**Background**

A company that runs inspection rounds in process plants and plant rooms needs a mobile base with a robot arm. The robot patrols indoors, stops at set points and films pipes and gauges with a camera head on the arm. Technicians work in the same rooms. The company will take 50 robots a year.

**Goals**
- Carry the 1 kg camera head plus 3 kg of instruments, with the arm's mounting face 850 mm from the shoulder.
- Look level at gauges up to 1.6 m above the floor.
- Drive at 1 m/s and brake from that within 0.3 m on dry, level floor (friction 0.6).
- Climb and descend 10° ramps and cross square edges of 8 mm.
- Run 3 hours at a mean of 250 W.
- Stop for a person approaching from any side, and by hand from the rear or from one flank. The computer keeps running.
- Let one person push it away when it has no power.

**Constraints**
- Pass a door of 850 mm clear width with everything it carries. Base length at most 850 mm.
- Mass at most 110 kg.
- Dry indoor air, 5 to 40 °C. The arm works on floors that fall up to 5°.
- Instruments mount to ISO 9409-1-50-4-M6.
- The existing charging dock has two contacts, 48 mm apart and 75.5 mm above the floor, that stand 15 mm out of a nose 220 mm wide whose top is at 80 mm.
- Parts cost at most €40,000 per robot; tooling for the whole robot at most €15,000.
- The maker has a general machine shop with assembly and electronics benches. Its regular suppliers cover mouldings, forgings, sheet metal, extrusions, castings, springs, gears, printed parts, thermoforming, weldments, circuit boards and finishing.

**Design reasoning**

**What sizes the robot**

Three cases govern: the arm level at full reach with 3 kg on a 5° fall, the laden robot on a 10° ramp, and the foot of that ramp, where a wheel can lose the floor. My first mass estimate is 85 kg, but bought parts tend to grow, so I size the drive for 100 kg laden.

**1. Two driven wheels amidships, four casters at the corners**

Omnidirectional wheels would move sideways, but their small rollers suit sills badly and they need three or four drives. A three-point base has a narrower footing under a swinging arm. I choose two 165 mm hub motor wheels and four 50 mm casters at ±215 mm across and ±238 mm along.

- The ramp pulls with 100 × 9.81 × sin 10° = 170 N. The motors give 2 × 8 N m / 0.0825 m = 194 N at their rating.
- The body is 500 mm wide, which leaves room in the doorway for deck equipment and leads. It is 740 mm long, to set the casters far apart.

**2. Keeping the tyres on the floor**

At the ramp's foot a wheel fixed midway between the casters would hang about 238 × tan 5° = 21 mm clear. So each wheel rides on a swing arm, 270 mm from pivot to axle, that drops 23 mm and rises 16 mm.

- A 7.4 N/mm spring, 123 mm free and 72 mm fitted, pushes with about 376 N at 140 mm from the pivot. With the wheel's own weight that puts 229 N on each tyre.
- The pivot is ahead of the wheel and 92 mm up, so driving presses the tyre down and braking relieves it. At friction 0.6 the pair pushes with 2 × 0.6 × 229 / (1 − 0.6 × 92/270) = 345 N and brakes with 228 N.
- An 8 mm edge asks 1.08 times the front casters' load, about 282 N if the four casters share evenly. That is past the motors' rating, but within their peak of 2 × 20 / 0.0825 = 485 N and the tyres' 345 N.

**3. Stopping the springs from rocking the arm**

Soft springs help driving and spoil a standing robot. A spring-applied 500 N rod brake clamps each swing arm while the robot stands; it acts 230 mm from the pivot, so it holds 500 × 230/270 = 426 N at the tyre. Outriggers would give more footing but need floor space and more drives.

The 10.5 kg battery lies low behind and between the wheels, and the bottom plate is 6 mm steel, for weight where it steadies the robot. I estimate 68 N m holding the base down to the side at full reach. A 5° fall takes 37 of that, and stopping the tool from 1.4 m/s takes 22. The controller must therefore limit tool speed, and the arm unfolds only with both locks shut.

The 9 N m left are too little beside technicians. So a safety-rated limit in the arm controller lets the tool flange go further than 500 mm from the first joint's axis only within 30° of straight ahead.

- To the front 106 − 37 − 22 = 47 N m remain at full reach. At 30° only half the arm's moment acts sideways, so the front still governs.
- Within 500 mm the arm's moment is at most about 85 N m instead of 120, which leaves 68 + 35 − 37 − 22 = 44 N m to the side.
- The base turns to face its gauge. Above 2° it drives only straight up and down, but with the arm folded it may turn slowly on the spot up to 5°.

**4. An arm from two sizes of joint**

A finished arm would probably take over half of the €40,000, so I build six joints from bought gears, motors and brakes. The shoulder-to-elbow length is 429 mm and elbow to wrist 411.5 mm.

The camera head covers the tool flange, which would leave no place for other instruments. Its adapter therefore repeats the ISO pattern 105 mm to the side. This second face points away from the forearm and sits 16 mm higher than the flange; on the near side it would stop the wrist from folding past the tube. It adds 0.12 kg, and instruments up to 76 mm wide clear the head case. An instrument there narrows the fifth joint's range.

- Estimated shoulder load with the wrist turned to reach furthest, each mass times its distance: 9.81 × (8.8×0.21 + 3.6×0.65 + 1.7×0.84 + 1.7×0.90 + 0.6×0.97 + 1×1.03 + 0.12×1.07 + 3×1.10) = 120 N m.
- The large joint's 1.9 N m motor through 101:1 gives 192 N m before losses; I rate it at 130 N m, 204 peak. Its brake holds 2.5 × 101 = 252.5 N m.
- One size throughout would save part numbers. But the large joint's bought parts weigh 1.26 kg more than the small one's, and three of them at the wrist would add about 32 N m, past the rating. The wrist gets a 35 N m joint; it needs about 12.
- The link tubes are 80 and 70 mm across with 3 mm walls. At 204 N m the forearm's skimmed weld end, its weakest tube section, sees about 25 MPa. The fillet weld's fatigue life, in metal softened by its heat, is still to be worked out.

**5. A frame cut in two by the lidar slot**

Lidars must see all round, so a 49 mm slot runs round the body, with one lidar in front and one behind. A welded frame would need a jig and milled faces. I use flat plates on sawn posts, with four 30 mm spacers carrying the load across the slot.

Above it, 2 mm braces stiffen the posts. The first joint's 204 N m peak, over 444 mm between the side braces, is 460 N per side at the deck. Over 443 mm of height and 320 mm of post spacing that is about 320 N of upright shear in each of two braces.

**6. Covers without moulds**

At 50 a year, six moulded shells would use up the tooling money. Every shell bends in one direction only, so it can be routed from 3 mm ABS and bent hot over a form. Five of the six share one outline.

**7. Power, stops and leads**

- 51.2 V × 20 Ah is 1,024 Wh, or 4.1 hours at 250 W.
- Two contactors in series cut the drives. Brakes have supplies of their own, so a motor that feeds back cannot hold them open. The computer's converter stays live.
- Joint power and signals run through 10 mm bores in the joints' axes.
- Camera leads stay outside, in conduit and loops, so they can be changed without opening six joints. In return the first joint is held to ±120° while they are plugged in.

**Making it**
- Plates, braces and brackets: laser-cut; flat holes tapped afterwards, bends of one radius per sheet.
- Joint housings and elbow: sand-cast A356 round one core, then milled at the seats.
- Flanges, motor housings, cones and foot: turned 6061. Cones are finished after welding to their tubes.
- Rotor shafts: 42CrMo4, hardened under the seal and ground on the seats.
- Swing arms, forks, head tray and head adapter: milled 6061.
- Caps, trim rings, ducts and head case: PA12 powder prints, which need no tools.
- Bought: gears, motors, brakes, encoders, hub motors, casters, rod brakes, battery, lidars, controllers.

**Putting it together and servicing it**
1. Build and close each joint, then join the links outward from the shoulder.
2. Fit casters, forks, swing arms, posts and battery to the bottom plate.
3. Press the lid down on the springs in a fixture and screw it to the posts.
4. Add the floor plate with its electronics, then shelf, braces and deck.
5. Fit the arm, deck equipment and shells.

With both skirts off, the battery's leads are unplugged at its front, and it slides out backwards after two screws. Lock releases and wheel-lifting screws are reached through the lidar slot.

**Check against the brief**
- Reach: met, 429 + 411.5 + 113 = 953.5 mm against 850 mm.
- 3 kg at full reach: 120 of 130 N m by estimate; to be tested.
- Level view: met; the last axis reaches 1.81 m, above the 1.6 m asked.
- Speed: 700°/s × 82.5 mm = 1.01 m/s at the motors' rated speed. That 1% is gone once the tyre's radius loses 0.7 mm, so the hub motors need a higher rated speed; to be tested on loaded and worn tyres.
- Braking: 0.22 m of 0.3 m calculated, without reaction time, for which 80 ms remain; the delays of lidar, relay and driver must be added up. To be tested.
- Ramp: 194 N against 170 N; descent is limited to 0.25 m/s. To be tested, like the 8 mm edge.
- Running time: met with a new battery, 4.1 hours against 3. Its capacity when aged and at 5 °C must be had from its maker.
- Stops: met by hand, with buttons on the rear deck and in one flank; the computer's supply stays on. All-round detection is to be tested, since the spacers and cable ducts cast shadows. The lidars' field outputs have no stated safety rating; it must be proven, or rated scanners chosen.
- Pushing without power: provided by the lift screws; effort to be tested.
- Door: about 720 mm over the hanging leads as routed; to be tested with the arm folded, since they move and sway.
- Length: met, 740 mm of 850 mm.
- Working on a 5° fall: by estimate 47 N m remain to the front at full reach, and 44 N m to the side within the reach limit. Both presume about 97 kg with the instruments, (68 + 120) / (9.81 × 0.197 m); at 85 + 3 kg they lose 15 to 20 N m, so they must be redone with the weighed mass. To be tested on a tilted floor with sudden tool stops, and with turns on the spot while the arm is folded.
- Mass: 85 kg estimated, perhaps 97 kg built; to be weighed.
- Temperature: the shells' gaps allow for it. From 20 to 5 °C the ABS closes in on the front cover's corners by about 0.2 mm, so they stand 1 mm clear. The electronics are to be tested.
- Tool flange: met; the camera head covers the arm's own ISO pattern, and the head adapter repeats it beside the head: four M6 on 50 mm, a 31.5 mm recess and a 6 mm pin hole.
- Dock: met; the skirt's notch is 250 mm wide and reaches 84 mm, for a nose of 220 and 80 mm, and the contacts, 48 mm apart and 75.5 mm up, lie 9 mm behind the bottom plate's edge, where the dock's reach 15 mm.
- Cost and tooling: not costed; both need suppliers' quotes before release. Own joints, shared sizes, bent shells and printed covers serve them.

Weak spots: sideways stability at full reach hangs on the reach limit; without it only about 9 N m remain, and none at 88 kg, with a 5° fall and a tool stop together. The limit's safety rating is still to be proven, since each joint's two encoders share one read head. For a long reach to the side or rear, the arm must first fold and the base turn. The arm controller may cost more. Outside leads can snag and narrow the wrist's range. The video box overhangs the body.

design.py (build123d, millimetres) builds the pieces and their assembly, and ends with product, the parts list, where each made piece names the folder of its shop programs. Its other words: bodies: what moves as one, the first standing still; joins: how the copies of a body hold; joints: a tree, each at 0 in the pose drawn; stops: copies that meet at the end of a range; loops: pins that close a linkage; couples: gears, screws, belts and cables; rolls: how it runs on the floor; springs: their two ends; cables: drawn only; order: each copy with the way it comes from, and how far; show: about six seconds of the product at work; along: threaded on before the wire is fixed; yearly: how many are made in a year; spec: the ratings, loads, sizes and flows of such a product; drives: what moves each axis; tools: tool points with their payload; unit: two parts of one bought reducer or screw. Part 1 of 4:

FILE: design.py
"""Inspection robot: a differential-drive base that carries a six-axis arm with a camera head."""

import math
from functools import cache
from typing import NamedTuple

from build123d import *


X, Y, Z = Vector(1, 0, 0), Vector(0, 1, 0), Vector(0, 0, 1)
SIDES = (-1, 1)
PITCH = {2: 0.4, 3: 0.5, 4: 0.7, 5: 0.8, 6: 1.0, 8: 1.25, 16: 1.5}
CLEAR = {3: 3.4, 4: 4.5, 5: 5.5, 6: 6.6, 8: 9.0}
CAP_HEAD = {3: 5.5, 4: 7.0, 5: 8.5, 6: 10.0, 8: 13.0}  # ISO 4762
BUTTON_HEAD = {3: 5.7, 4: 7.6, 5: 9.5, 6: 10.5, 8: 14.0}  # ISO 7380
SUNK_HEAD = 2.24  # ISO 10642, times the thread
KEY = {2: 0.9, 3: 2.0, 4: 2.5, 5: 3.0, 6: 4.0, 8: 5.0}
SLIP = 0.04  # play of pilots and bonded seats, off the shaft
TIGHT = 0.04  # interference of pressed hubs and bushes
BEARING_FIT, BOND = 0.01, 0.02  # a bearing on its k5 journal, and in its bonded H7 seat
DOWEL_GRIP = 0.02  # a seat is reamed so much under its m6 pin
DOWEL, FRAME_DOWEL, NECK_DOWEL = (6, 14), (4, 12), (2, 8)  # ISO 2338

# ---- Body
HALF_WIDTH = 250
HALF_LENGTH = 370  # long enough to bear the arm at full reach; the rear repeats the front
BOW_R, BOW_ANGLE, CORNER_R = 308, 49, 60
FACETS = [(250, -240), (205, -312), (138, -362)]  # corners of the upper shell's front
FACET_R = 50
SHELL = 3
SEAM = 0.5  # half the gap between front and rear shells
SKIRT_Z = 50
NOTCH_W, NOTCH_Z = 250, 84  # way in for the dock
RIM_Z, RIM_W = 189, 30
TAPE = (40, 19, 0.6)  # foam pads that let the rim grow with heat
SLOT_TOP = 242
SHELF_Z, SHELF_T = 418, 4
BROW_Z, BROW_SLOPE = 654, 20  # the upper shell's rim over the screen
DECK_Z, DECK_T = 700, 10
DECK_FRONT = -225
WINDOW_W, WINDOW_H, WINDOW_Z = 222, 140, 560
VENT_L, VENT_W, VENT_PITCH, VENT_ROWS = 60, 5, 12, 6  # in the rear shells' sides
VENT_Y = 60
FRONT_COVER_T, FRONT_COVER_SLOPE, FRONT_COVER_LAP = 2, 16, 24

# ---- Frame
BOTTOM_Z, BOTTOM_T = 62, 6
PLATE_T = 5
PLATE_INSET = 4
POST, POST_Y = 25, 160
POST_X = HALF_WIDTH - SHELL - POST / 2
POST_SCREW_IN = 35  # shell screws, from a post's end
SEAM_SCREW_IN = 143
POST_DOWEL, FRAME_DOWEL_IN = 8, 7  # off a chassis post's middle both ways, and how deep it sits
BRACE_T, BRACE_GAP = 2, 5
SIDE_BRACE_H, SIDE_BRACE_HOLE, SIDE_BRACE_PITCH, SIDE_BRACE_SCREW_IN = 160, 110, 140, 25
CROSS_BRACE_H, CROSS_BRACE_BEAM, CROSS_BRACE_FOOT, CROSS_BRACE_KNEE = 258, 70, 30, 105
CROSS_BRACE_SCREWS = (20, 100, 205)  # up from its feet
SPACER_D, SPACER_X = 30, 200
PILLAR_D, PILLAR_X, PILLAR_Y = 16, 160, 250
CHASSIS_Z = BOTTOM_Z + BOTTOM_T
LID_Z = RIM_Z - PLATE_T
FLOOR_Z = SLOT_TOP + PLATE_T
SHELF_TOP = SHELF_Z + SHELF_T
DECK_UNDER = DECK_Z - DECK_T
WHEEL_WELL_X, WHEEL_WELL_Y = 118, 88
DECK_GLAND, DECK_GLAND_H = 32, 14  # its thread, and its height over the deck
BIG_GROMMET_D, DUCT_D = 50, 34  # their holes
MOTOR_WAY_X = 122
FRONT_WAY_Y = -248
SHELF_WAYS = [(0, 0), (110, 240)]
SHELF_VENTS = [((165, -30), (80, 240)), ((-150, -140), (100, 100)), ((-170, 125), (60, 130)), ((0, -245), (200, 70))]  # middle and size; the fan's air passes through them
DECK_WAYS = [(-135, 85), (140, 100)]

# ---- Running gear
# Each spring, 7.4 N/mm, is fitted at 376 N; with the wheel's own weight that is 229 N on the tyre, and still 184 N when it sinks 22 into the foot of a 10 degree ramp.
# At a friction of 0.6 the tyres brake with 228 N and push with 345 N. That ramp pulls the laden robot with 171 N; from 0.25 m/s it stops there in 55 mm, and in 130 at a friction of 0.5.
# The casters climb a square edge of 10. A higher sill, up to the wheels' rise of 16, needs a bevel of 1 in 2.
# While the robot stands, a lock clamps each swing arm to the frame, so that the springs can't roll the base. With 3 kg at full reach and the casters trailing inward,
# its weight then holds it down with 68 N m to the side, 77 to the rear and 106 to the front; a fall of 5 degrees takes 37 of that, and a stop of the arm 22.
WHEEL_D, WHEEL_W, WHEEL_X = 165, 45, 185
AXLE_PILOT, AXLE_PCD, AXLE_BOSS = 20, 34, 47
PIVOT_Y, PIVOT_Z, PIVOT_D, BUSH_D = -270, 92, 12, 16
SWING_X, SWING_T, SWING_H = 157.5, 25, 28
SWING_DOWN, SWING_UP = 4.8, 3.45
FORK_CHEEK, FORK_L, FORK_H, FORK_BASE, FORK_PLAY = 12, 36, 38, 7, 0.4
FORK_W = SWING_T + FORK_PLAY + 2 * FORK_CHEEK
FORK_SCREW_Y = 12
SPRING_Y, SPRING_D, SPRING_WIRE, SPRING_COILS, SPRING_FREE = -130, 38, 4, 9, 123
SEAT_D, SEAT_T, SEAT_PILOT_D, SEAT_PILOT_H, SEAT_TIP_D, SEAT_H = 40, 3, 29, 13, 20, 34.5
SPRING_Z = PIVOT_Z + SWING_H / 2 + SEAT_T
SPRING_FITTED = LID_Z - SEAT_T - SPRING_Z
LIFT_Y, LIFT_L, LIFT_IN, LIFT_SLOT = -80, 110, 9, (26, 7)  # with the lock released by hand and this screwed down 25, the wheel is off the floor, and the robot can be pushed without power
LOCK_X, LOCK_Y, LOCK_D, LOCK_L, LOCK_PCD = 139, -40, 50, 56, 38
LOCK_RELEASE, LOCK_RELEASE_H = 8, 14  # the hand release's hexagon, which stands in the lidar slot
ROD_D, ROD_L, ROD_EYE, ROD_SLOT, ROD_PLAY = 10, 114, 22, 3, 0.1
CASTER_D, CASTER_W, CASTER_TRAIL = 50, 26, 18
CASTER_X, CASTER_Y = 215, 238

# ---- Sensors and panel parts
LIDAR_Y, LIDAR_D, LIDAR_SCREWS, LIDAR_OUTLET = -306, 60, 40, 14
REAR_LIDAR_Y = 330  # it hangs from the floor plate, so that its leads stay out of the battery's way
SCREEN_W, SCREEN_H, SCREEN_T = 244, 160, 24
SCREEN_Y = FACETS[-1][1] + SHELL + 0.5
VESA = 75  # VESA MIS-D 75
BRACKET_T = 3
SCREEN_FOOT, SCREEN_BRACKET_W = 50, 140
FAN, FAN_SCREWS, FAN_Y = 80, 71.5, 290
PANEL_HOLE, PANEL_KEY, PANEL_T = 22.3, (3.2, 24.1), 3  # IEC 60947-5-1: hole, keyway and a panel of 6 at most
PANEL_AT, PANEL_L, PANEL_W, PANEL_PITCH, PANEL_ROOM = (89, 258), 156, 102, 46, 38
WELL_L, WELL_H, WELL_R, WELL_FLOOR = 119, 88, 14, 5  # holds the second stop button in the left flank, clear of the arm's sweep and of door frames
WELL_FLANGE, WELL_SCREWS = (126, 9), (40, 54)
DOCK_Y = -343
POWER_BOARD_L, POWER_BOARD_W, POWER_BOARD_Y, BOARD_T, BOARD_EDGE = 190, 110, -150, 1.6, 5
POWER_SOCKETS = {"battery": (-72, -33), "dock": (-78, -9), "arm": (-72, 36), "wheels": (-72, 14), "converter": (78, -36), "control": (78, -20), "brakes": (78, -4),
                 "parking": (78, 12), "precharge": (30, 38)}
POWER_FUSES = {"dock": (-58, -9), "arm": (-44, 36), "wheels": (-44, 14), "converter": (55, -36), "control": (55, -20), "brakes": (55, -4), "parking": (55, 12)}
POWER_LOOPS = {"switch": [(-16, -31), (0, -31)], "K1": [(22, -8), (22, 8)], "K2": [(4, 20), (-12, 20)]}  # pairs of M4 screw terminals
BOX_X, BOX_Y, BOX_L, BOX_W, BOX_H, BOX_T = 188, 0, 192, 110, 98, 1.5  # video box; its depth keeps a finger's 25 from the shoulder
NAV_Y, NAV_W, NAV_H, NAV_L = -256, 72, 52, 56  # navigation camera
PORT_PITCH, PORT_H = 17, 6  # keyed sockets on the units


class Unit(NamedTuple):
    """A bought unit that stands on a plate, held by screws through ears at both ends."""
    at: tuple
    size: tuple
    ports: int = 0
    screw: int = 4
    ear: float = 12
    ear_t: float = 3


class ShoulderScrew(NamedTuple):
    """Tightens on its own shoulder, not on what it holds."""
    size: int
    thread: float
    shoulder: float
    grip: float
    head: float
    height: float


SHELL_SCREW, BATTERY_STUD = ShoulderScrew(4, 6, 5.5, SHELL, 8.5, 2.4), ShoulderScrew(6, 6, 8, 4.2, 13, 3.1)
ROD_SCREW = ShoulderScrew(6, 11, 8, 12, 13, 5.5)  # ISO 7379
BATTERY = Unit((0, 120, CHASSIS_Z), (190, 330, 108), 0, 6, 16, 4)
HANDLE_W, HANDLE_ROOM, HANDLE_BAR, HANDLE_Z = 110, 32, 14, 60  # on the battery's rear face
DOCK = Unit((0, DOCK_Y, CHASSIS_Z), (90, 24, 15))
CONTROLLER = Unit((0, 145, FLOOR_Z), (230, 170, 85), 6)
WHEEL_DRIVER = Unit((0, -10, FLOOR_Z), (140, 96, 34), 7)
CONTACTORS = [Unit((-145, y, FLOOR_Z), (44, 56, 58), 2) for y in (-170, -95)]
PRECHARGE_RELAY = Unit((145, -170, FLOOR_Z), (36, 44, 48), 2)
SAFETY_RELAY = Unit((0, 276, FLOOR_Z), (260, 64, 70), 15)
COMPUTER = Unit((0, 115, SHELF_TOP), (210, 140, 60), 12)
NETWORK = Unit((-144, -20, SHELF_TOP), (108, 100, 28), 6)
CONVERTER = Unit((0, -125, SHELF_TOP), (160, 96, 40), 6)
VIDEO = Unit((BOX_X - 10, BOX_Y, DECK_Z + BOX_T), (106, 64, 44))
GAS_SENSOR = Unit((-203, -140, DECK_Z), (30, 44, 56), 0, 4, 10)
MICROPHONE = Unit((-128, -105, DECK_Z), (72, 70, 46))
ROUTER = Unit((-112, 256, DECK_Z), (76, 56, 84))  # behind the shoulder's sweep

# ---- Arm
ARM_PLATE_D, ARM_PLATE_T = 168, 20
FOOT_D, FOOT_T, FOOT_PCD, FOOT_BORE = 160, 12, 140, 96  # flange
SHOULDER_HEIGHT = 145
UPPER_ARM, FOREARM, ELBOW_OFFSET, FLANGE_REACH = 429, 411.5, 130, 113
LEAN, DROP = 12, 19  # upper arm back from upright, forearm below level
CAP_SLOPE, CAP_WALL = 25, 2.5
CAST_WALL, CAST_FILLET, STOCK = 4.5, 2, 1.5
UPPER_TUBE_D, FORE_TUBE_D, TUBE_WALL, TUBE_LAP, TUBE_SKIM = 80, 70, 3, 10, 1
UPPER_CONE, FORE_CONE = 62, 30
ELBOW_R, ELBOW_NECK = 58.5, 100
STRAP_AT, STRAP_W = 195, 46
FORE_STRAP_AT, TIE_AT, TIE_W = 300, 215, 10
SHOULDER_TIE_W = 8  # on the first joint's neck, between the leads' loops for the first and the second joint
UPPER_STRAP_WAY, FORE_STRAP_WAY = 160, -90  # where the camera leads lie round each tube
CONDUIT_D, BUNDLE_D = 24, 11

# Inside of every joint
RATIO = 101
SCREW_COUNT, GEAR_SCREWS, OUTPUT_SCREWS = 8, 12, 16  # round a socket, and on the gear's two bolt circles
BEARING_W, BEARING_RING, SHIELD_T = 7, 3.8, 11
NECK_DOWEL_OUT = 2  # clocks a spigot in its socket
DIAPHRAGM_T, DIAPHRAGM_GAP = 0.5, 0.8  # the gear's hat flexes clear of all else
TRACK_UNDER = 0.2  # the front bearing passes the seal's track without touching it
SHAFT_BORE, SHAFT_END, ENCODER_SEAT = 13, -4, 19.8  # this end and the rings' sizes count from the brake's back
RING_FACE, RING_LIP, SET_SCREW_L, MOTOR_SET_Z, OUTPUT_SET_Z = -9, 0.5, 3, -2.1, -6.9
BRAKE_PILOT, BRAKE_PILOT_H = 38, 1.2
CABLE_TUBE_D, CABLE_TUBE_BORE, TUBE_SHOULDER = 12, 10, 3
TUBE_BEARING_D, TUBE_BEARING_W, TUBE_BEARING_RING = 18, 4, 2.2  # 6701
TUBE_SEAL_D, TUBE_SEAL_T = 16, 3
STANDOFF_L, STANDOFF_PCD = 12, 56
JOINT_BOARD_D, JOINT_BOARD_FLAT = 76, 31
TERMINALS, TUBE_SOCKET, NECK_SOCKET = [(17, 13), (19.5, -13)], (9.8, -12.5), (23.5, 21.5)  # on the board's cap side: plus and minus, and two signal sockets
MOTOR_SOCKET, BRAKE_SOCKET = (-16.2, 6), (-28, -13)
MOTOR_MOUTH, MOTOR_NOTCH = 9.6, 12.6  # the motor's plug lies in a notch, through which its lead and the brake's come up
LEAD_R, MOTOR_LEAD_ANGLE, LEAD_HOLE, BRAKE_LEAD = 23.5, 205, 5.5, (-21, -22)
READ_HEAD_Y = -14.5
BRIDGE, BRIDGE_AT = (12, 10, 23), (-2, 26.5)  # leads the switches' heat into the brake of a large joint
DUST_SEAL, DUST_SQUEEZE, LIP_SQUEEZE = 3, 0.7, 0.3


class Joint:
    """One size of joint. Its z runs along the axis to the output, its x into the neck."""

    def __init__(self, **sizes):
        vars(self).update(sizes)
        self.inner_r = self.r - CAST_WALL
        self.bore_r = self.gear_d / 2 + 0.5
        self.collar = self.front + DUST_SEAL
        self.tip = self.out + self.spigot
        self.brim = self.seat + self.flange_t
        self.race = self.brim + self.brim_t
        self.spline = self.race + self.race_t + 1
        self.web = self.spline + self.spline_t
        self.diaphragm = self.race - 2 * DIAPHRAGM_T
        self.seal = self.front_bearing + BEARING_W + 3
        self.stator = self.front_bearing - 3 - self.stator_l
        self.motor_end = self.stator - 4
        self.rear_bearing = self.motor_end + 3 - BEARING_W
        self.shield = self.rear_bearing + BEARING_W - SHIELD_T
        self.back = self.shield - self.brake_t
        self.board = self.back - STANDOFF_L
        self.post = self.board - BOARD_T - STANDOFF_L
        self.motor_d = self.pilot - 1.5
        self.motor_pcd = (self.stator_d + self.pilot) / 2 - 0.5
        self.rotor_seat = self.shaft_d + 3
        self.journal = self.shaft_d + BEARING_FIT
        self.track = self.shaft_d - TRACK_UNDER
        self.dowel_r = (self.socket / 2 + self.neck_r) / 2


# Size 25 and size 17 hat-type strain wave gears, with 6805 and 6804 rotor bearings
LARGE = Joint(r=59, neck_r=57, front=67, neck=70, out=76, rear=70, seam=31.5, trim=8, socket=104, spigot=12, screw=4,
              seat=35, ring_t=10, pilot=92, flange_t=4, gear_d=110, gear_pcd=102, brim_t=4, race_t=20, race_d=86,
              spline_d=85, spline_t=10, spline_pcd=77, flex_d=62, shaft_d=25, front_bearing=31, bearing_d=37, seal_d=35, seal_t=5,
              wave_seat=22, hub_seat=22, stator_d=76, stator_l=35, gap_d=43, brake_t=20, long_screw=35, output_screw=25, neck_screw=12)
SMALL = Joint(r=44, neck_r=42.5, front=47, neck=52, out=54, rear=60, seam=23.5, trim=8, socket=76, spigot=10, screw=3,
              seat=21.5, ring_t=8, pilot=66.5, flange_t=3, gear_d=80, gear_pcd=74, brim_t=3.5, race_t=16, race_d=63,
              spline_d=62, spline_t=7, spline_pcd=54, flex_d=42, shaft_d=20, front_bearing=16.5, bearing_d=32, seal_d=30, seal_t=4,
              wave_seat=18.5, hub_seat=ENCODER_SEAT, stator_d=54, stator_l=17, gap_d=34, brake_t=13.5, long_screw=30, output_screw=20, neck_screw=10)

# Tool flange to ISO 9409-1-50-4-M6
TOOL_D, TOOL_T, TOOL_PCD, TOOL_RECESS, TOOL_RECESS_DEPTH, TOOL_PIN, TOOL_BORE = 63, 6.5, 50, 31.5, 6.2, 6, 14
END_L = FLANGE_REACH - SMALL.out
LIGHT_D, LIGHT_W = 77, 6

# ---- Head
ADAPTER_T = 10
SIDE_FACE, SIDE_FACE_NECK = (-105, 16), 32  # the adapter's second tool face, beside the head case; here it passes over the forearm as J5 turns
TRAY_W, TRAY_L, TRAY_T = 132, 76, 12
CASE_H, CASE_WALL, CASE_R = 68, 2.5, 8
CASE_SCREWS = (59.5, 24)
CAMERA_W, CAMERA_H, CAMERA_L, LENS_D, LENS_Z = 64, 60, 62, 46, 36
POD_X, POD_W, POD_H = 41, 29, 34  # thermal camera and lamp
EYE_R, EYE_Z, EYE_LENS_Z, EYE_L, EYE_NECK, EYE_BACK = 36, 84, 97, 32, 44, 13  # wrist camera
EYE_FACE_T, EYE_SADDLE, EYE_SCREW_ANGLE = 2, 4, 52
EYE_FACE_SCREWS = [(-23, 105), (23, 105), (-14, 58), (14, 58)]
EYE_CAMERA_SCREWS = [(-12, 80), (12, 80)]
EYE_WAY, LEAD_WAY_D = (0, 88), 10  # hole for its lead


# ======================================================================== Features

class Bore(NamedTuple):
    """A drilled hole: its mouth, its way in, the finished diameter and the depth at that diameter."""
    at: tuple
    along: tuple
    d: float
    depth: float
    tapped: bool = False
    sink: float = 0
    reamed: bool = False

    @property
    def drill_d(self):
        return self.d - PITCH[self.d] if self.tapped else self.d

    @property
    def drill_depth(self):
        return self.depth + 3 * PITCH[self.d] if self.tapped else self.depth


def polar(r, angle):
    return r * math.cos(math.radians(angle)), r * math.sin(math.radians(angle))


def circle_of(count, pcd, start=0):
    return [polar(pcd / 2, start + k * 360 / count) for k in range(count)]


def four(x, y, centre=(0, 0)):
    return [(centre[0] + i * x, centre[1] + j * y) for i in SIDES for j in SIDES]


def tapped(points, z, size, depth, way=-1):
    return [Bore((x, y, z), (0, 0, way), size, depth, True) for x, y in points]


def tapped_through(points, thickness, size):
    return tapped(points, thickness, size, thickness + 2 * PITCH[size])


def clear(points, z, size, depth, way=-1, sink=0):
    return [Bore((x, y, z), (0, 0, way), CLEAR[size], depth, sink=sink) for x, y in points]


@cache
def drill_shape(bore):
    r, core = bore.d / 2, bore.drill_d / 2
    mouth = [(bore.sink / 2, -1), (bore.sink / 2, 0), (r, bore.sink / 2 - r)] if bore.sink else [(r, -1)]
    run_out = [(core, bore.depth), (core, bore.drill_depth)] if bore.tapped else []
    with BuildPart() as shape:
        with BuildSketch(Plane.XZ):
            Polygon((0, -1), *mouth, (r, bore.depth), *run_out, (0, bore.drill_depth + 0.6 * core), align=None)
        revolve(axis=Axis.Z)
    return shape.part


def drilled(bores):
    """Drills the part that is being built."""
    add([Plane(b.at, z_dir=b.along).location * drill_shape(b._replace(at=(), along=())) for b in bores], mode=Mode.SUBTRACT)


def chamfered(profile):
    """(radius, z) round a turned section, from corners (diameter, z) or (diameter, z, chamfer)."""
    corners, points = [Vector(p[0] / 2, p[1]) for p in profile], []
    for k, p in enumerate(profile):
        here = corners[k]
        for other in (corners[k - 1], corners[(k + 1) % len(corners)]) if len(p) > 2 else (None,):
            point = here if other is None else here + (other - here).normalized() * p[2]
            points.append((round(point.X, 4), round(point.Y, 4)))
    return points


def turned(profile, mode=Mode.ADD):
    """Revolves a section about z in the part that is being built."""
    with BuildSketch(Plane.XZ) as section:
        Polygon(*chamfered(profile), align=None)
    revolve(section.sketch, axis=Axis.Z, mode=mode)


def ring(bore, outside, z0, z1, mode=Mode.ADD):
    turned([(bore, z0), (outside, z0), (outside, z1), (bore, z1)], mode)


def pockets(points, d, z0, z1, mode=Mode.SUBTRACT):
    with Locations(*[(x, y, (z0 + z1) / 2) for x, y in points]):
        Cylinder(d / 2, abs(z1 - z0), mode=mode)


def rounded(corners):
    """The face within corners (x, y) or (x, y, radius)."""
    with BuildSketch() as face:
        Polygon(*[c[:2] for c in corners], align=None)
        for c in corners:
            if len(c) > 2:
                fillet(face.vertices().sort_by_distance((*c[:2], 0))[0], c[2])
    return face.sketch if face.sketch.face().normal_at().Z > 0 else Sketch([-face.sketch.face()])


def shifted(corners, by):
    """The corners of a line that runs so far to the left of another."""
    points, out = [Vector(*c[:2]) for c in corners], []
    ways = [(b - a).normalized() for a, b in zip(points, points[1:])]
    for c, p, a, b in zip(corners, points, [ways[0], *ways], [*ways, ways[-1]]):
        q = p + Z.cross(a + b) * (by / (1 + a.dot(b)))
        out.append((q.X, q.Y, *(r - math.copysign(1, a.cross(b).Z) * by for r in c[2:])))
    return out


def bent(corners, thickness):
    """The section of a bent sheet that lies to the left of a line through corners."""
    return rounded([*corners, *shifted(corners, thickness)[::-1]])


def facing(at, way, x_dir=None):
    return Plane(at, x_dir=x_dir, z_dir=way).location


# ======================================================================== Arm: castings and covers

def slant(s, beyond=0):
    """The plane of a joint's sloping rear rim, looking to the output."""
    return Plane((0, 0, -s.seam - beyond), x_dir=Y, z_dir=(math.sin(math.radians(CAP_SLOPE)), 0, math.cos(math.radians(CAP_SLOPE))))


def neck_mouth(s):
    """The frame of a socket: origin in its face, z into it."""
    return facing((s.neck, 0, 0), -X, Z)


def radial(s, r, z):
    """Mouths and ways in of the screws round a socket or spigot."""
    return [(Vector(*polar(r, a), z), -Vector(*polar(1, a))) for a in (360 / SCREW_COUNT * (k + 0.5) for k in range(SCREW_COUNT))]


def socket_bores(s, mouth):
    """Countersunk holes for the screws that hold a spigot, and the seat of the dowel that clocks it"""
    def placed(at, way):
        return tuple((mouth * Pos(at)).position), tuple((Location((0, 0, 0), mouth.orientation) * Pos(way)).position)

    screws = [Bore(*placed(at, way), CLEAR[s.screw], s.neck_r - s.socket / 2 + 1, sink=round(SUNK_HEAD * s.screw + 0.4, 2)) for at, way in radial(s, s.neck_r, s.spigot / 2)]
    return [*screws, Bore(*placed(X * s.dowel_r, Z), NECK_DOWEL[0] - DOWEL_GRIP, NECK_DOWEL[1] - NECK_DOWEL_OUT + 0.5, reamed=True)]


def spigot_bores(s, shoulder):
    screws = [Bore(tuple(at), tuple(way), s.screw, s.neck_screw - 2.5, True) for at, way in radial(s, s.socket / 2, shoulder + s.spigot / 2)]
    return [*screws, Bore((s.dowel_r, 0, shoulder), (0, 0, -1), NECK_DOWEL[0] + 0.2, NECK_DOWEL_OUT + 0.5)]


@cache
def socket_shape(s):
    with BuildPart() as socket:
        turned([(0, -STOCK), (s.socket + 1, -STOCK), (s.socket + 1, 0), (s.socket, 0.5), (s.socket, s.spigot + 0.5), (0, s.spigot + 0.5)])
    return socket.part


def housing_skin(s, stock=0):
    with BuildPart() as skin:
        ring(0, 2 * s.r, -s.rear - s.r, s.front + stock)
        with BuildSketch(Plane.YZ):
            Circle(s.neck_r)
        extrude(amount=s.neck + stock)
        fillet([e for e in skin.edges(Select.NEW) if e.geom_type == GeomType.BSPLINE], 3)
    return skin.part


def housing_room(s, stock=0, prints=0):
    """The cored room, bridged by the ring that carries the gear"""
    wall, pilot = s.inner_r - stock / 5, s.pilot / 2 - stock
    under, seat, rear, front = s.seat - s.ring_t, s.seat + stock, -s.rear - prints, s.front + STOCK + prints
    with BuildPart() as room:
        with BuildSketch(Plane.YZ):
            Circle(s.socket / 2 - STOCK)
        extrude(amount=s.neck + STOCK + prints)
        ring(pilot * 2, s.gear_d, under, seat, Mode.SUBTRACT)
        revolve(Plane.XZ * rounded([(0, rear), (wall, rear), (wall, under, CAST_FILLET), (pilot, under), (pilot, seat),
                                    (s.bore_r - STOCK, seat, CAST_FILLET), (s.bore_r - STOCK, front), (0, front)]), Axis.Z)
    return room.part


def gear_screws(s):
    return circle_of(GEAR_SCREWS, s.gear_pcd, 180 / GEAR_SCREWS)


@cache
def make_housing(s):
    with BuildPart() as housing:
        add(housing_skin(s))
        split(bisect_by=slant(s), keep=Keep.TOP)
        add(housing_room(s), mode=Mode.SUBTRACT)
        turned([(0, s.seat - 0.5), (s.pilot, s.seat - 0.5), (s.pilot + 1, s.seat), (2 * s.bore_r, s.seat), (2 * s.bore_r, s.front), (0, s.front)], Mode.SUBTRACT)
        add(neck_mouth(s) * socket_shape(s), mode=Mode.SUBTRACT)
        pockets(gear_screws(s), s.screw, s.seat - s.ring_t - 1, s.seat)
        drilled(socket_bores(s, neck_mouth(s)))
    return housing.part


def standoffs():
    return circle_of(3, STANDOFF_PCD, 60)


@cache
def make_trim_ring(s):
    with BuildPart() as lip:
        ring(2 * s.inner_r, 2 * (s.r - CAP_WALL) - 0.6, -2 * s.rear, s.front)
        split(bisect_by=slant(s, s.trim + 1.5), keep=Keep.TOP)
    with BuildPart() as trim:
        ring(2 * s.inner_r, 2 * s.r + 0.6, -2 * s.rear, s.front)
        split(bisect_by=slant(s, s.trim), keep=Keep.TOP)
        add(lip.part)
        split(bisect_by=slant(s), keep=Keep.BOTTOM)
    return trim.part


@cache
def make_cap(s):
    with BuildPart() as cap:
        ring(0, 2 * s.r, -s.rear, 0)
        fillet(cap.edges().group_by(Axis.Z)[0], 3.5)
        ring(0, 2 * (s.r - CAP_WALL), CAP_WALL - s.rear, 0, Mode.SUBTRACT)
        split(bisect_by=slant(s, s.trim), keep=Keep.BOTTOM)
        pockets(standoffs(), 11, 1 - s.rear, s.post, Mode.ADD)  # screw bosses
        pockets(standoffs(), CLEAR[3], -s.rear, s.post)
        pockets(standoffs(), 6.6, -s.rear, s.post - 3)
    return cap.part


ELBOW_FACE = ELBOW_OFFSET - LARGE.out
ELBOW_MOUTHS = ((LARGE, facing((ELBOW_FACE, 0, 0), -X, Z)), (SMALL, facing((0, 0, ELBOW_NECK), -Z, X)))


def elbow_body(ball_r, barrel_r, neck_r, beyond):
    """A ball that tapers into the forearm along z, with a barrel to the third joint along x."""
    taper = ELBOW_NECK - SMALL.spigot - 4
    slope = math.degrees(math.acos(ball_r / math.hypot(neck_r, taper)))
    touch = polar(ball_r, math.degrees(math.atan2(taper, neck_r)) - slope)
    with BuildPart() as body:
        with BuildSketch(Plane.YZ):
            with BuildLine():
                RadiusArc((0, -ball_r), touch, -ball_r)
                Polyline(touch, (neck_r, taper), (neck_r, ELBOW_NECK + beyond), (0, ELBOW_NECK + beyond), (0, -ball_r))
            make_face()
        revolve(axis=Axis.Z)
        with BuildSketch(Plane.YZ):
            Circle(barrel_r)
        extrude(amount=ELBOW_FACE + beyond)
        split(bisect_by=Plane.YZ.offset(ELBOW_FACE + beyond), keep=Keep.BOTTOM)
    return body.part


def elbow_skin(stock=0):
    return elbow_body(ELBOW_R, LARGE.neck_r, SMALL.neck_r, stock)


def elbow_room(prints=1):
    return elbow_body(ELBOW_R - CAST_WALL, LARGE.socket / 2 - STOCK, SMALL.socket / 2 - STOCK, STOCK + prints)


def make_elbow():
    with BuildPart() as elbow:
        add(elbow_skin())
        add(elbow_room(), mode=Mode.SUBTRACT)
        for s, mouth in ELBOW_MOUTHS:
            add(mouth * socket_shape(s), mode=Mode.SUBTRACT)
            drilled(socket_bores(s, mouth))
    return elbow.part


# ======================================================================== Arm: turned pieces

def motor_housing_profile(s):
    """A spigot centres the gear in its thick rim, and stays clear of its diaphragm."""
    nose, gland, land, spigot = s.seal + s.seal_t + 1, s.seal_d + 6, s.bearing_d - 5, s.diaphragm - DIAPHRAGM_GAP
    return [(s.stator_d, s.motor_end, 0.5), (s.motor_d, s.motor_end, 0.5), (s.motor_d, s.seat - s.ring_t - 1), (s.pilot - SLIP, s.seat - s.ring_t + 0.5),
            (s.pilot - SLIP, s.seat), (s.gear_d, s.seat, 0.3), (s.gear_d, s.brim, 0.3), (s.race_d - SLIP, s.brim), (s.race_d - SLIP, spigot, 0.3),
            (gland, spigot), (gland, nose, 0.3), (s.seal_d, nose, 0.7), (s.seal_d, s.seal), (land, s.seal),
            (land, s.front_bearing + BEARING_W), (s.bearing_d + BOND, s.front_bearing + BEARING_W), (s.bearing_d + BOND, s.front_bearing, 0.5),
            (s.stator_d - 4, s.front_bearing), (s.stator_d - 4, s.stator + s.stator_l), (s.stator_d, s.stator + s.stator_l)]


def brake_screws(s):
    return circle_of(3, s.motor_pcd)


def motor_housing_bores(s):
    grip = s.long_screw - (s.motor_end - s.back)
    return clear(gear_screws(s), s.brim, s.screw, s.flange_t + 0.3) + tapped(brake_screws(s), s.motor_end, s.screw, grip + 1.5, 1)


@cache
def make_motor_housing(s):
    with BuildPart() as housing:
        turned(motor_housing_profile(s))
        drilled(motor_housing_bores(s))
    return housing.part


def end_shield_profile(s):
    top, land, pilot = s.rear_bearing + BEARING_W, s.bearing_d - 5, s.shield - BRAKE_PILOT_H
    return [(land, pilot, 0.3), (BRAKE_PILOT - SLIP, pilot, 0.3), (BRAKE_PILOT - SLIP, s.shield), (s.motor_d, s.shield, 0.5), (s.motor_d, s.motor_end, 0.3),
            (s.stator_d - SLIP, s.motor_end), (s.stator_d - SLIP, top, 0.5), (s.bearing_d, top, 0.5), (s.bearing_d, s.rear_bearing - 1), (land, s.rear_bearing - 1)]


def end_shield_bores(s):
    lead = Bore((*polar(LEAD_R, MOTOR_LEAD_ANGLE), s.shield), (0, 0, 1), LEAD_HOLE, SHIELD_T + 1)
    return [*clear(brake_screws(s), s.shield, s.screw, s.motor_end - s.shield + 0.3, 1), lead]


@cache
def make_end_shield(s):
    with BuildPart() as shield:
        turned(end_shield_profile(s))
        drilled(end_shield_bores(s))
    return shield.part


@cache
def make_lead_bush():
    with BuildPart() as bush:
        turned([(LEAD_HOLE - 0.6, 0), (LEAD_HOLE, 0, 0.2), (LEAD_HOLE, SHIELD_T, 0.2), (LEAD_HOLE - 0.6, SHIELD_T)])
    return bush.part


def shaft_seats(s):
    """The ground steps of a rotor shaft's brake end and of its gear end; short tapers lead from one seat onto the next."""
    hub, bearing = s.shield - 9, s.front_bearing + BEARING_W
    step = [(s.journal - 0.1, s.rear_bearing)] if s is LARGE else []
    return ([(ENCODER_SEAT - SLIP, s.back + SHAFT_END, 0.2), (ENCODER_SEAT - SLIP, hub - 2), (s.hub_seat + TIGHT, hub - 0.5), (s.hub_seat + TIGHT, s.rear_bearing),
             *step, (s.journal, s.rear_bearing + 0.5), (s.journal, s.rear_bearing + BEARING_W)],
            [(s.journal, s.front_bearing), (s.journal, bearing), (s.track, bearing + 1), (s.track, s.spline + 1, 0.2), (s.wave_seat + TIGHT, s.spline + 1),
             (s.wave_seat + TIGHT, s.web - 1, 0.3)])


def rotor_shaft_profile(s, seats=None):
    (rear, front), collar, seal = seats or shaft_seats(s), s.stator + s.stator_l - 1, s.web - 1 - TUBE_SEAL_T
    return [(TUBE_BEARING_D + BOND, s.back + SHAFT_END, 0.2), *rear, (s.rotor_seat - SLIP, s.rear_bearing + BEARING_W, 0.3), (s.rotor_seat - SLIP, collar),
            (s.rotor_seat + 3, collar), (s.rotor_seat + 3, collar + 2.5), (s.rotor_seat, collar + 2.5), (s.rotor_seat, s.front_bearing), *front,
            (TUBE_SEAL_D, s.web - 1, 0.3), (TUBE_SEAL_D, seal), (SHAFT_BORE, seal), (SHAFT_BORE, s.back + TUBE_BEARING_W + 0.5), (TUBE_BEARING_D - 2, s.back + TUBE_BEARING_W + 0.5),
            (TUBE_BEARING_D - 2, s.back + TUBE_BEARING_W), (TUBE_BEARING_D + BOND, s.back + TUBE_BEARING_W)]


@cache
def make_rotor_shaft(s):
    with BuildPart() as shaft:
        turned(rotor_shaft_profile(s))
    return shaft.part


def output_flange_profile(s):
    seal_d = 2 * (s.neck_r - DUST_SEAL)
    return [(CABLE_TUBE_D - TIGHT, s.web, 0.5), (s.spline_d + SLIP, s.web), (s.spline_d + SLIP, s.front + 0.8, 0.5), (seal_d, s.front + 0.8, 0.3),
            (seal_d, s.collar), (2 * s.neck_r, s.collar, 0.3), (2 * s.neck_r, s.out, 0.3), (s.socket - 2 * SLIP, s.out), (s.socket - 2 * SLIP, s.tip, 0.8),
            (CABLE_TUBE_BORE, s.tip, 0.3), (CABLE_TUBE_BORE, s.tip - TUBE_SHOULDER), (CABLE_TUBE_D - TIGHT, s.tip - TUBE_SHOULDER)]


def output_screws(s):
    return circle_of(OUTPUT_SCREWS, s.spline_pcd, 180 / OUTPUT_SCREWS)


def output_head(s):
    return s.tip - s.screw - 0.5


@cache
def make_output_flange(s):
    with BuildPart() as flange:
        turned(output_flange_profile(s))
        pockets(output_screws(s), CLEAR[s.screw], s.web, s.tip)
        pockets(output_screws(s), CAP_HEAD[s.screw] + 1, output_head(s), s.tip)
        drilled(spigot_bores(s, s.out))
    return flange.part


def cable_tube_profile(s, stock=0):
    z0, z1, outside = s.back + RING_FACE + RING_LIP, s.tip - TUBE_SHOULDER, CABLE_TUBE_D + 2 * stock
    return [(CABLE_TUBE_BORE, z0, 0.2), (outside, z0, 0.3 + stock), (outside, z1, 0.3 + stock), (CABLE_TUBE_BORE, z1, 0.2)]


@cache
def make_cable_tube(s):
    """Turns the output encoder. It is pressed home in the output flange, and runs in a seal and a bearing within the rotor shaft."""
    with BuildPart() as tube:
        turned(cable_tube_profile(s))
    return tube.part


LINKS = {LARGE: (UPPER_TUBE_D, UPPER_CONE, UPPER_ARM - 2 * LARGE.neck), SMALL: (FORE_TUBE_D, FORE_CONE, FOREARM - ELBOW_NECK - SMALL.neck)}


def cone_profile(s, stock=0):
    """The end of a link tube: z = 0 at the socket's face, the spigot toward +z. Stock is left on spigot and shoulder until it is welded."""
    tube_d, length, _ = LINKS[s]
    bore, throat, seat, spigot = s.socket - 4 * s.screw, tube_d - 2 * TUBE_WALL, tube_d - TUBE_SKIM, s.socket - 2 * SLIP + 2 * stock
    inside = [(bore, s.spigot, 0.5), (bore, -length / 2), (throat, TUBE_LAP + 4 - length), (throat, TUBE_LAP - length)] if bore > throat else [(bore, s.spigot, 0.5), (bore, TUBE_LAP - length)]
    return [(seat, -length, 0.5), (tube_d + 6, -length), (tube_d + 6, TUBE_LAP - length), (2 * s.neck_r, -8), (2 * s.neck_r, stock, 0.3 + stock),
            (spigot, stock), (spigot, s.spigot, 0.8 + stock), *inside, (seat, TUBE_LAP - length)]


@cache
def make_cone(s):
    with BuildPart() as cone:
        turned(cone_profile(s))
        drilled(spigot_bores(s, 0))
    return cone.part


def link_tube_profile(s):
    """Both ends are turned to pilot in their cones"""
    tube_d, cone, length = LINKS[s]
    end, bore, pilot = length / 2 - cone + TUBE_LAP, tube_d - 2 * TUBE_WALL, tube_d - TUBE_SKIM - 2 * SLIP
    half = [(tube_d, end - TUBE_LAP - 1), (pilot, end - TUBE_LAP - 0.5), (pilot, end, 0.5), (bore, end)]
    return [*half, *[(d, -z, *chamfer) for d, z, *chamfer in half[::-1]]]


def make_link_tube(s):
    with BuildPart() as tube:
        turned(link_tube_profile(s))
    return tube.part


FOOT_H = SHOULDER_HEIGHT - LARGE.out
FOOT_MOUTH = facing((0, 0, FOOT_H), -Z, X)
FOOT_BOLTS = circle_of(4, FOOT_PCD, 45)
ARM_PLATE_BOLTS = circle_of(4, FOOT_PCD)
FOOT_PIN = polar(FOOT_PCD / 2, 112.5)
FOOT_PROFILE = [(FOOT_BORE + 14, 0, 0.5), (FOOT_D, 0, 1), (FOOT_D, FOOT_T, 1.5), (125, FOOT_T), (125, 36), (2 * LARGE.neck_r, FOOT_H - 14),
                (2 * LARGE.neck_r, FOOT_H, 0.3), (LARGE.socket, FOOT_H, 0.5), (LARGE.socket, FOOT_H - LARGE.spigot - 0.5),
                (FOOT_BORE, FOOT_H - LARGE.spigot - 0.5), (FOOT_BORE, FOOT_H - 17), (FOOT_BORE + 14, 34)]
FOOT_BORES = [*clear(FOOT_BOLTS, 0, 8, FOOT_T + 0.5, 1), Bore((*FOOT_PIN, 0), (0, 0, 1), 6, FOOT_T + 1, reamed=True), *socket_bores(LARGE, FOOT_MOUTH)]


def make_foot():
    with BuildPart() as foot:
        turned(FOOT_PROFILE)
        drilled(FOOT_BORES)
    return foot.part


END_FACE, END_FLOOR = END_L - TOOL_T, END_L - 14
END_PROFILE = [(SMALL.socket, 0, 0.5), (2 * SMALL.neck_r, 0, 0.3), (2 * SMALL.neck_r, END_FACE - LIGHT_W, 0.3), (LIGHT_D - SLIP, END_FACE - LIGHT_W),
               (LIGHT_D - SLIP, END_FACE, 0.5), (TOOL_D, END_FACE), (TOOL_D, END_L, 1), (TOOL_RECESS, END_L, 1), (TOOL_RECESS, END_L - TOOL_RECESS_DEPTH),
               (TOOL_BORE, END_L - TOOL_RECESS_DEPTH), (TOOL_BORE, END_FLOOR), (SMALL.socket - 6, END_FLOOR), (SMALL.socket - 6, SMALL.spigot + 0.5),
               (SMALL.socket, SMALL.spigot + 0.5)]
TOOL_SCREWS = circle_of(4, TOOL_PCD, 45)
EYE_MIDDLE = EYE_BACK + EYE_L / 2
EYE_WAYS = [Vector(*polar(1, 90 + side * EYE_SCREW_ANGLE)) for side in SIDES]
LIGHT_LEAD_Z, LIGHT_HOLE = END_FACE - LIGHT_W / 2 - 0.3, 4  # way from the sixth joint's tube to the light ring
END_BORES = [*tapped(TOOL_SCREWS, END_L, 6, 9), Bore((0, TOOL_PCD / 2, END_L), (0, 0, -1), TOOL_PIN, 7, reamed=True), *socket_bores(SMALL, Location()),
             *[Bore(tuple(way * SMALL.neck_r + Z * EYE_MIDDLE), tuple(-way), 4, 9, True) for way in EYE_WAYS],
             Bore((0, -LIGHT_D / 2, LIGHT_LEAD_Z), (0, 1, 0), LIGHT_HOLE, (LIGHT_D - TOOL_BORE) / 2 + 1)]


def make_end_module():
    """z along the sixth axis from its socket's face, y up."""
    with BuildPart() as module:
        turned(END_PROFILE)
        drilled(END_BORES)
    return module.part


# ======================================================================== Arm: bought parts of a joint

@cache
def make_flexspline(s):
    with BuildPart() as flexspline:
        turned([(s.race_d, s.brim), (s.gear_d, s.brim), (s.gear_d, s.race), (s.race_d, s.race), (s.race_d, s.diaphragm + DIAPHRAGM_T), (s.flex_d + 1.2, s.diaphragm + DIAPHRAGM_T),
                (s.flex_d + 1.2, s.web - 0.5), (s.flex_d, s.web - 0.5), (s.flex_d, s.diaphragm), (s.race_d, s.diaphragm)])
        pockets(gear_screws(s), CLEAR[s.screw], s.brim, s.race)
    return flexspline.part


@cache
def make_circular_spline(s):
    with BuildPart() as spline:
        turned([(s.flex_d + 1.4, s.spline), (s.spline_d, s.spline), (s.spline_d, s.web, 0.4), (s.flex_d + 1.4, s.web)])
        pockets(output_screws(s), CLEAR[s.screw], s.spline, s.web)
    return spline.part


def puller_holes(s):
    return circle_of(2, (s.wave_seat + s.flex_d) / 2)


@cache
def make_wave_generator(s):
    with BuildPart() as generator:
        turned([(s.wave_seat, s.spline + 1, 0.4), (s.flex_d - 0.2, s.spline + 1), (s.flex_d - 0.2, s.web - 1), (s.wave_seat, s.web - 1)])
        pockets(puller_holes(s), s.screw, s.spline, s.web)
    return generator.part


def roller_track(s, d):
    middle = s.race + s.race_t / 2
    return [(d, middle - 2), (d + 4, middle), (d, middle + 2)]


@cache
def make_crossed_roller_outer(s):
    with BuildPart() as outer:
        turned([(s.race_d - 2, s.spline - 1), (s.gear_d, s.spline - 1), (s.gear_d, s.race), (s.race_d - 2, s.race), *roller_track(s, s.race_d - 2)])
        pockets(gear_screws(s), CLEAR[s.screw], s.race, s.spline)
    return outer.part


def output_thread(s):
    return s.spline - output_head(s) + s.output_screw + 2


@cache
def make_crossed_roller_inner(s):
    with BuildPart() as inner:
        turned([(s.flex_d + 3, s.race + 1), (s.race_d - 2.1, s.race + 1), *roller_track(s, s.race_d - 2.1), (s.race_d - 2.1, s.spline), (s.flex_d + 3, s.spline)])
        pockets(output_screws(s), s.screw, s.spline - output_thread(s), s.spline)
    return inner.part


@cache
def make_stator(s):
    top, outside = s.stator + s.stator_l, s.stator_d - SLIP
    with BuildPart() as stator:
        turned([(s.gap_d + 0.8, s.stator, 1), (outside, s.stator, 1), (outside, top, 0.3), (s.gap_d + 0.8, top, 1)])
    return stator.part


@cache
def make_rotor(s):
    with BuildPart() as rotor:
        turned([(s.rotor_seat, s.stator + 1), (s.gap_d, s.stator + 1), (s.gap_d, s.stator + s.stator_l - 1), (s.rotor_seat, s.stator + s.stator_l - 1, 0.4)])
    return rotor.part


def ball_track(d, width):
    return [(d, width / 2 - 1), (d - 1.4, width / 2), (d, width / 2 + 1)]


@cache
def make_bearing_inner(bore, width=BEARING_W, wall=BEARING_RING):
    with BuildPart() as inner:
        turned([(bore, 0, 0.3), (bore + wall, 0), *ball_track(bore + wall, width), (bore + wall, width), (bore, width, 0.3)])
    return inner.part


@cache
def make_bearing_outer(bore, outside, width=BEARING_W, wall=BEARING_RING):
    inside = bore + wall + 0.1
    with BuildPart() as outer:
        turned([(inside, 0), (outside, 0, 0.3), (outside, width, 0.3), (inside, width), *ball_track(inside, width)[::-1]])
    return outer.part


@cache
def make_wave_spring(s):
    with BuildPart() as spring:
        ring(s.bearing_d - 6, s.bearing_d - 0.6, s.rear_bearing - 1, s.rear_bearing)
    return spring.part


@cache
def make_shaft_seal(s):
    z0, z1, lip, outside = s.seal, s.seal + s.seal_t, s.shaft_d - 2 * LIP_SQUEEZE, s.seal_d + LIP_SQUEEZE
    with BuildPart() as seal:
        turned([(s.shaft_d + 2, z0), (outside, z0, 0.3), (outside, z1), (s.seal_d - 2, z1), (s.seal_d - 2, z0 + 1.2), (s.shaft_d + 3.4, z0 + 1.2),
                (s.shaft_d + 2.4, z1 - 0.5), (lip, z1 - 0.5), (lip, z1 - 1.5)])
    return seal.part


@cache
def make_tube_seal():
    """Keeps the gear's grease out of the rotor shaft."""
    lip, outside = CABLE_TUBE_D - 2 * LIP_SQUEEZE, TUBE_SEAL_D + LIP_SQUEEZE
    with BuildPart() as seal:
        turned([(SHAFT_BORE, 0), (outside, 0, 0.3), (outside, TUBE_SEAL_T), (TUBE_SEAL_D - 1, TUBE_SEAL_T), (TUBE_SEAL_D - 1, 1), (SHAFT_BORE + 1, 1),
                (SHAFT_BORE + 0.4, TUBE_SEAL_T - 0.3), (lip, TUBE_SEAL_T - 0.3), (lip, TUBE_SEAL_T - 1)])
    return seal.part


@cache
def make_harness_bush():
    """Split, and pushed in round the wires. One at each end of a cable tube keeps their twist away from the plugs and lugs."""
    with BuildPart() as bush:
        turned([(5.6, -TUBE_SHOULDER), (CABLE_TUBE_BORE + LIP_SQUEEZE, -TUBE_SHOULDER, 0.6), (CABLE_TUBE_BORE + LIP_SQUEEZE, 0), (13, 0), (13, 1), (5.6, 1, 0.5)])
    return bush.part


@cache
def make_dust_seal(s):
    outside = 2 * s.neck_r
    bore = 0.98 * (outside - 2 * DUST_SEAL)  # stretched onto the flange
    with BuildPart() as seal:
        turned([(bore, s.collar), (outside, s.collar), (outside, s.front - DUST_SQUEEZE), (outside - 2, s.front - DUST_SQUEEZE), (bore, s.front + 1)])
    return seal.part


@cache
def make_brake(s):
    bore, recess = s.shaft_d + 5, s.shield - BRAKE_PILOT_H - 0.3
    with BuildPart() as brake:
        turned([(bore, s.back), (s.motor_d, s.back, 0.5), (s.motor_d, s.shield), (BRAKE_PILOT, s.shield), (BRAKE_PILOT, recess), (bore, recess), (bore, s.shield - 3),
                (2 * LEAD_R - 7, s.shield - 3), (2 * LEAD_R - 7, s.shield - 6.4), (bore, s.shield - 6.4)])
        pockets(brake_screws(s), CLEAR[s.screw], s.back, s.shield)
        pockets(standoffs(), 3, s.back, s.back + 7)
        pockets([polar(LEAD_R, MOTOR_LEAD_ANGLE)], LEAD_HOLE, s.back, s.shield)
    return brake.part


@cache
def make_brake_disc(s):
    """Its hub is pressed up to the rear bearing's inner ring."""
    hub = s.shaft_d + 3.5
    with BuildPart() as disc:
        turned([(s.hub_seat, s.rear_bearing, 0.3), (hub, s.rear_bearing), (hub, s.shield - 3.2), (2 * LEAD_R - 8, s.shield - 3.2),
                (2 * LEAD_R - 8, s.shield - 6.2), (hub, s.shield - 6.2), (hub, s.shield - 9), (s.hub_seat, s.shield - 9)])
    return disc.part


def set_screw_hole(d, z, reach):
    with Locations(facing((-reach / 2, 0, z), X)):
        Cylinder(d / 2, reach, mode=Mode.SUBTRACT)


@cache
def make_motor_encoder():
    """Its hub stops on the shaft's end. A hole in its rim lets a key through to the output ring's set screw."""
    lip = SHAFT_END - RING_LIP
    with BuildPart() as encoder:
        turned([(ENCODER_SEAT, -0.5, 0.2), (26, -0.5), (26, lip + 0.8), (38, lip + 0.8), (38, RING_FACE), (29, RING_FACE), (29, lip), (17, lip), (17, SHAFT_END), (ENCODER_SEAT, SHAFT_END)])
        set_screw_hole(2, MOTOR_SET_Z, 14)
        set_screw_hole(2.6, OUTPUT_SET_Z, 20)
    return encoder.part


@cache
def make_output_encoder():
    """Its hub stops on the cable tube's end."""
    bore, stop = CABLE_TUBE_D + BEARING_FIT, RING_FACE + RING_LIP
    with BuildPart() as encoder:
        turned([(bore, -5.2, 0.3), (27, -5.2), (27, RING_FACE), (CABLE_TUBE_BORE, RING_FACE), (CABLE_TUBE_BORE, stop), (bore, stop)])
        set_screw_hole(2, OUTPUT_SET_Z, 14)
    return encoder.part


@cache
def make_read_head():
    with BuildPart() as head:
        with Locations((0, READ_HEAD_Y, 1.1)):
            Box(9, 10, 2.2)
    return head.part


@cache
def make_joint_board():
    """Three-phase driver of one joint; its parts face the cap."""
    with BuildPart() as board:
        with BuildSketch():
            Circle(JOINT_BOARD_D / 2)
            split(bisect_by=Plane.YZ.offset(JOINT_BOARD_FLAT), keep=Keep.BOTTOM)
            with Locations((MOTOR_SOCKET[0], MOTOR_MOUTH - MOTOR_SOCKET[1])):
                RectangleRounded(MOTOR_NOTCH, JOINT_BOARD_D, 1, align=(Align.CENTER, Align.MIN), mode=Mode.SUBTRACT)
            Circle(CABLE_TUBE_BORE / 2, mode=Mode.SUBTRACT)
            with Locations(*standoffs(), *[(x, -y) for x, y in TERMINALS]):
                Circle(1.6, mode=Mode.SUBTRACT)
        extrude(amount=BOARD_T)
    return board.part


@cache
def make_heat_bridge():
    with BuildPart() as bridge:
        Box(*BRIDGE)
    return bridge.part


@cache
def make_thermal_pad():
    """As it lies on the heat bridge, squeezed by a fifth."""
    with BuildPart() as pad:
        with Locations((0, -STANDOFF_L / 2, 0)):
            Box(BRIDGE[0], STANDOFF_L - BRIDGE[1], BRIDGE[2])
    return pad.part

UPPER_BAND, FORE_BAND, TIE_BAND = (UPPER_TUBE_D, UPPER_STRAP_WAY, BUNDLE_D), (FORE_TUBE_D, FORE_STRAP_WAY, CONDUIT_D), (FORE_TUBE_D, FORE_STRAP_WAY, BUNDLE_D)
SHOULDER_BAND = (2 * LARGE.neck_r, 0, BUNDLE_D)


def strap_eye(tube_d, way, cable_d):
    return polar((tube_d + cable_d) / 2 + 3, way)


@cache
def make_strap(tube_d, way, cable_d, width=STRAP_W):
    """Hook-and-loop band round a link, with an eye for the camera leads."""
    with BuildPart() as strap:
        with BuildSketch():
            Circle(tube_d / 2 + 1.5)
            with Locations(strap_eye(tube_d, way, cable_d)):
                Circle(cable_d / 2 + 2.5)
                Circle(cable_d / 2 + 1, mode=Mode.SUBTRACT)
            Circle(tube_d / 2, mode=Mode.SUBTRACT)
        extrude(amount=width / 2, both=True)
    return strap.part


# ======================================================================== Head

def make_light_ring():
    with BuildPart() as light:
        turned([(LIGHT_D, END_FACE - LIGHT_W), (2 * SMALL.neck_r, END_FACE - LIGHT_W), (2 * SMALL.neck_r, END_FACE, 1), (LIGHT_D, END_FACE)])
    return light.part


def eye_outline(inset=0):
    with BuildSketch() as outline:
        with Locations((0, EYE_Z)):
            Circle(EYE_R - inset)
        with Locations((0, EYE_Z / 2)):
            Rectangle(EYE_NECK - 2 * inset, EYE_Z)
        fillet(outline.vertices().filter_by(lambda v: v.Y > 1 and abs(abs(v.X) - EYE_NECK / 2 + inset) < 0.01), 8 + inset)
        Circle(SMALL.neck_r + 1.6 * inset, mode=Mode.SUBTRACT)
    return outline.sketch


def make_eye_housing():
    """The wrist camera's housing, saddled on the end module."""
    with BuildPart() as housing:
        with BuildSketch(Plane.XY.offset(EYE_BACK)):
            Circle(SMALL.neck_r + EYE_SADDLE)
            Circle(SMALL.neck_r, mode=Mode.SUBTRACT)
            split(bisect_by=Plane.XZ.offset(-18), keep=Keep.BOTTOM)
            add(eye_outline())
        extrude(amount=EYE_L)
        extrude(Pos(Z=EYE_BACK + CASE_WALL) * eye_outline(CASE_WALL), EYE_L, mode=Mode.SUBTRACT)
        pockets(EYE_FACE_SCREWS, 8, EYE_BACK + 1, EYE_BACK + EYE_L, Mode.ADD)
        pockets(EYE_FACE_SCREWS, 2.3, EYE_BACK + EYE_L - 10, EYE_BACK + EYE_L)
        pockets([EYE_WAY], LEAD_WAY_D, EYE_BACK, EYE_BACK + CASE_WALL)
        with Locations(*[facing(way * (SMALL.neck_r + 2) + Z * EYE_MIDDLE, way) for way in EYE_WAYS]):
            Cylinder(CLEAR[4] / 2, 7, mode=Mode.SUBTRACT)
    return housing.part


def make_eye_face():
    with BuildPart() as face:
        with BuildSketch():
            add(eye_outline())
            Circle(SMALL.neck_r + 0.5, mode=Mode.SUBTRACT)
        extrude(amount=EYE_FACE_T)
        pockets([(0, EYE_LENS_Z)], 15, 0, EYE_FACE_T)
        pockets(EYE_FACE_SCREWS + EYE_CAMERA_SCREWS, CLEAR[3], 0, EYE_FACE_T)
    return face.part


def make_eye_camera():
    with BuildPart() as camera:
        with Locations((0, EYE_LENS_Z - 4, -8)):
            Box(32, 34, 16)
        pockets([(0, EYE_LENS_Z)], 14, 0, EYE_FACE_T + 1, Mode.ADD)
        pockets([(0, EYE_LENS_Z)], 10, EYE_FACE_T, EYE_FACE_T + 1)
        pockets(EYE_CAMERA_SCREWS, 3, -7, 0)
    return camera.part


ADAPTER_PROFILE = [(TOOL_BORE, -5), (TOOL_RECESS - 3 * SLIP, -5, 0.8), (TOOL_RECESS - 3 * SLIP, 0), (TOOL_D + 3, 0, 0.5), (TOOL_D + 3, ADAPTER_T, 0.5), (TOOL_BORE, ADAPTER_T)]
TRAY_SCREWS = [(side * (TOOL_PCD / 2 - 1), 0) for side in SIDES]
ADAPTER_BORES = [*clear(TOOL_SCREWS, ADAPTER_T, 6, ADAPTER_T + 0.5), Bore((0, TOOL_PCD / 2, ADAPTER_T), (0, 0, -1), DOWEL[0] - DOWEL_GRIP, ADAPTER_T + 1, reamed=True),
                 *clear(TRAY_SCREWS, 0, 5, ADAPTER_T + 0.5, 1, SUNK_HEAD * 5 + 0.4),
                 *tapped_through([(SIDE_FACE[0] + x, SIDE_FACE[1] + y) for x, y in TOOL_SCREWS], ADAPTER_T, 6),
                 Bore((SIDE_FACE[0], SIDE_FACE[1] + TOOL_PCD / 2, ADAPTER_T), (0, 0, -1), TOOL_PIN, 7, reamed=True)]


def make_head_adapter():
    """Repeats the tool flange's pattern beside the head, for other instruments."""
    with BuildPart() as adapter:
        turned(ADAPTER_PROFILE)
        with BuildSketch() as side_face:
            with Locations(SIDE_FACE):
                Circle(TOOL_D / 2 + 1.5)
            with Locations((0, SIDE_FACE[1])):
                Rectangle(-SIDE_FACE[0], SIDE_FACE_NECK, align=(Align.MAX, Align.CENTER))
            Circle(TOOL_D / 2, mode=Mode.SUBTRACT)
        extrude(side_face.sketch, ADAPTER_T)
        pockets([SIDE_FACE], TOOL_RECESS, ADAPTER_T - TOOL_RECESS_DEPTH, ADAPTER_T)
        drilled(ADAPTER_BORES)
    return adapter.part


# The tray's frame: z up from its underside, y back from its middle
CAMERA_SCREWS = [(0, -16), (0, 16)]
POD_SCREWS = [(side * POD_X, y) for side in SIDES for y in (-22, 2)]
CONDUIT_WAY, CONDUIT_THREAD, VIDEO_WAY = (-41, 26), 16, (46, 26)  # ways for the camera's leads
TRAY_BORES = [*[Bore((x, TRAY_L / 2, TRAY_T / 2), (0, -1, 0), 5, 12, True) for x, _ in TRAY_SCREWS],
              *clear(four(*CASE_SCREWS), TRAY_T, 3, TRAY_T + 1), *clear(CAMERA_SCREWS + POD_SCREWS, TRAY_T, 4, TRAY_T + 1),
              Bore((*VIDEO_WAY, TRAY_T), (0, 0, -1), LEAD_WAY_D, TRAY_T + 1), *tapped_through([CONDUIT_WAY], TRAY_T, CONDUIT_THREAD)]
FITTING_L, FITTING_THREAD_L = 22, 10


def make_head_tray():
    with BuildPart() as tray:
        with BuildSketch():
            RectangleRounded(TRAY_W, TRAY_L, 5)
        extrude(amount=TRAY_T)
        drilled(TRAY_BORES)
    return tray.part


def make_conduit_fitting():
    """Hangs under the tray, and grips the conduit's end."""
    with BuildPart() as fitting:
        turned([(11, FITTING_THREAD_L), (CONDUIT_THREAD, FITTING_THREAD_L, 0.8), (CONDUIT_THREAD, 0), (CONDUIT_D + 4, 0, 1), (CONDUIT_D + 4, -FITTING_L, 1),
                (CONDUIT_D + 0.4, -FITTING_L), (CONDUIT_D + 0.4, -6), (11, -6)])
    return fitting.part
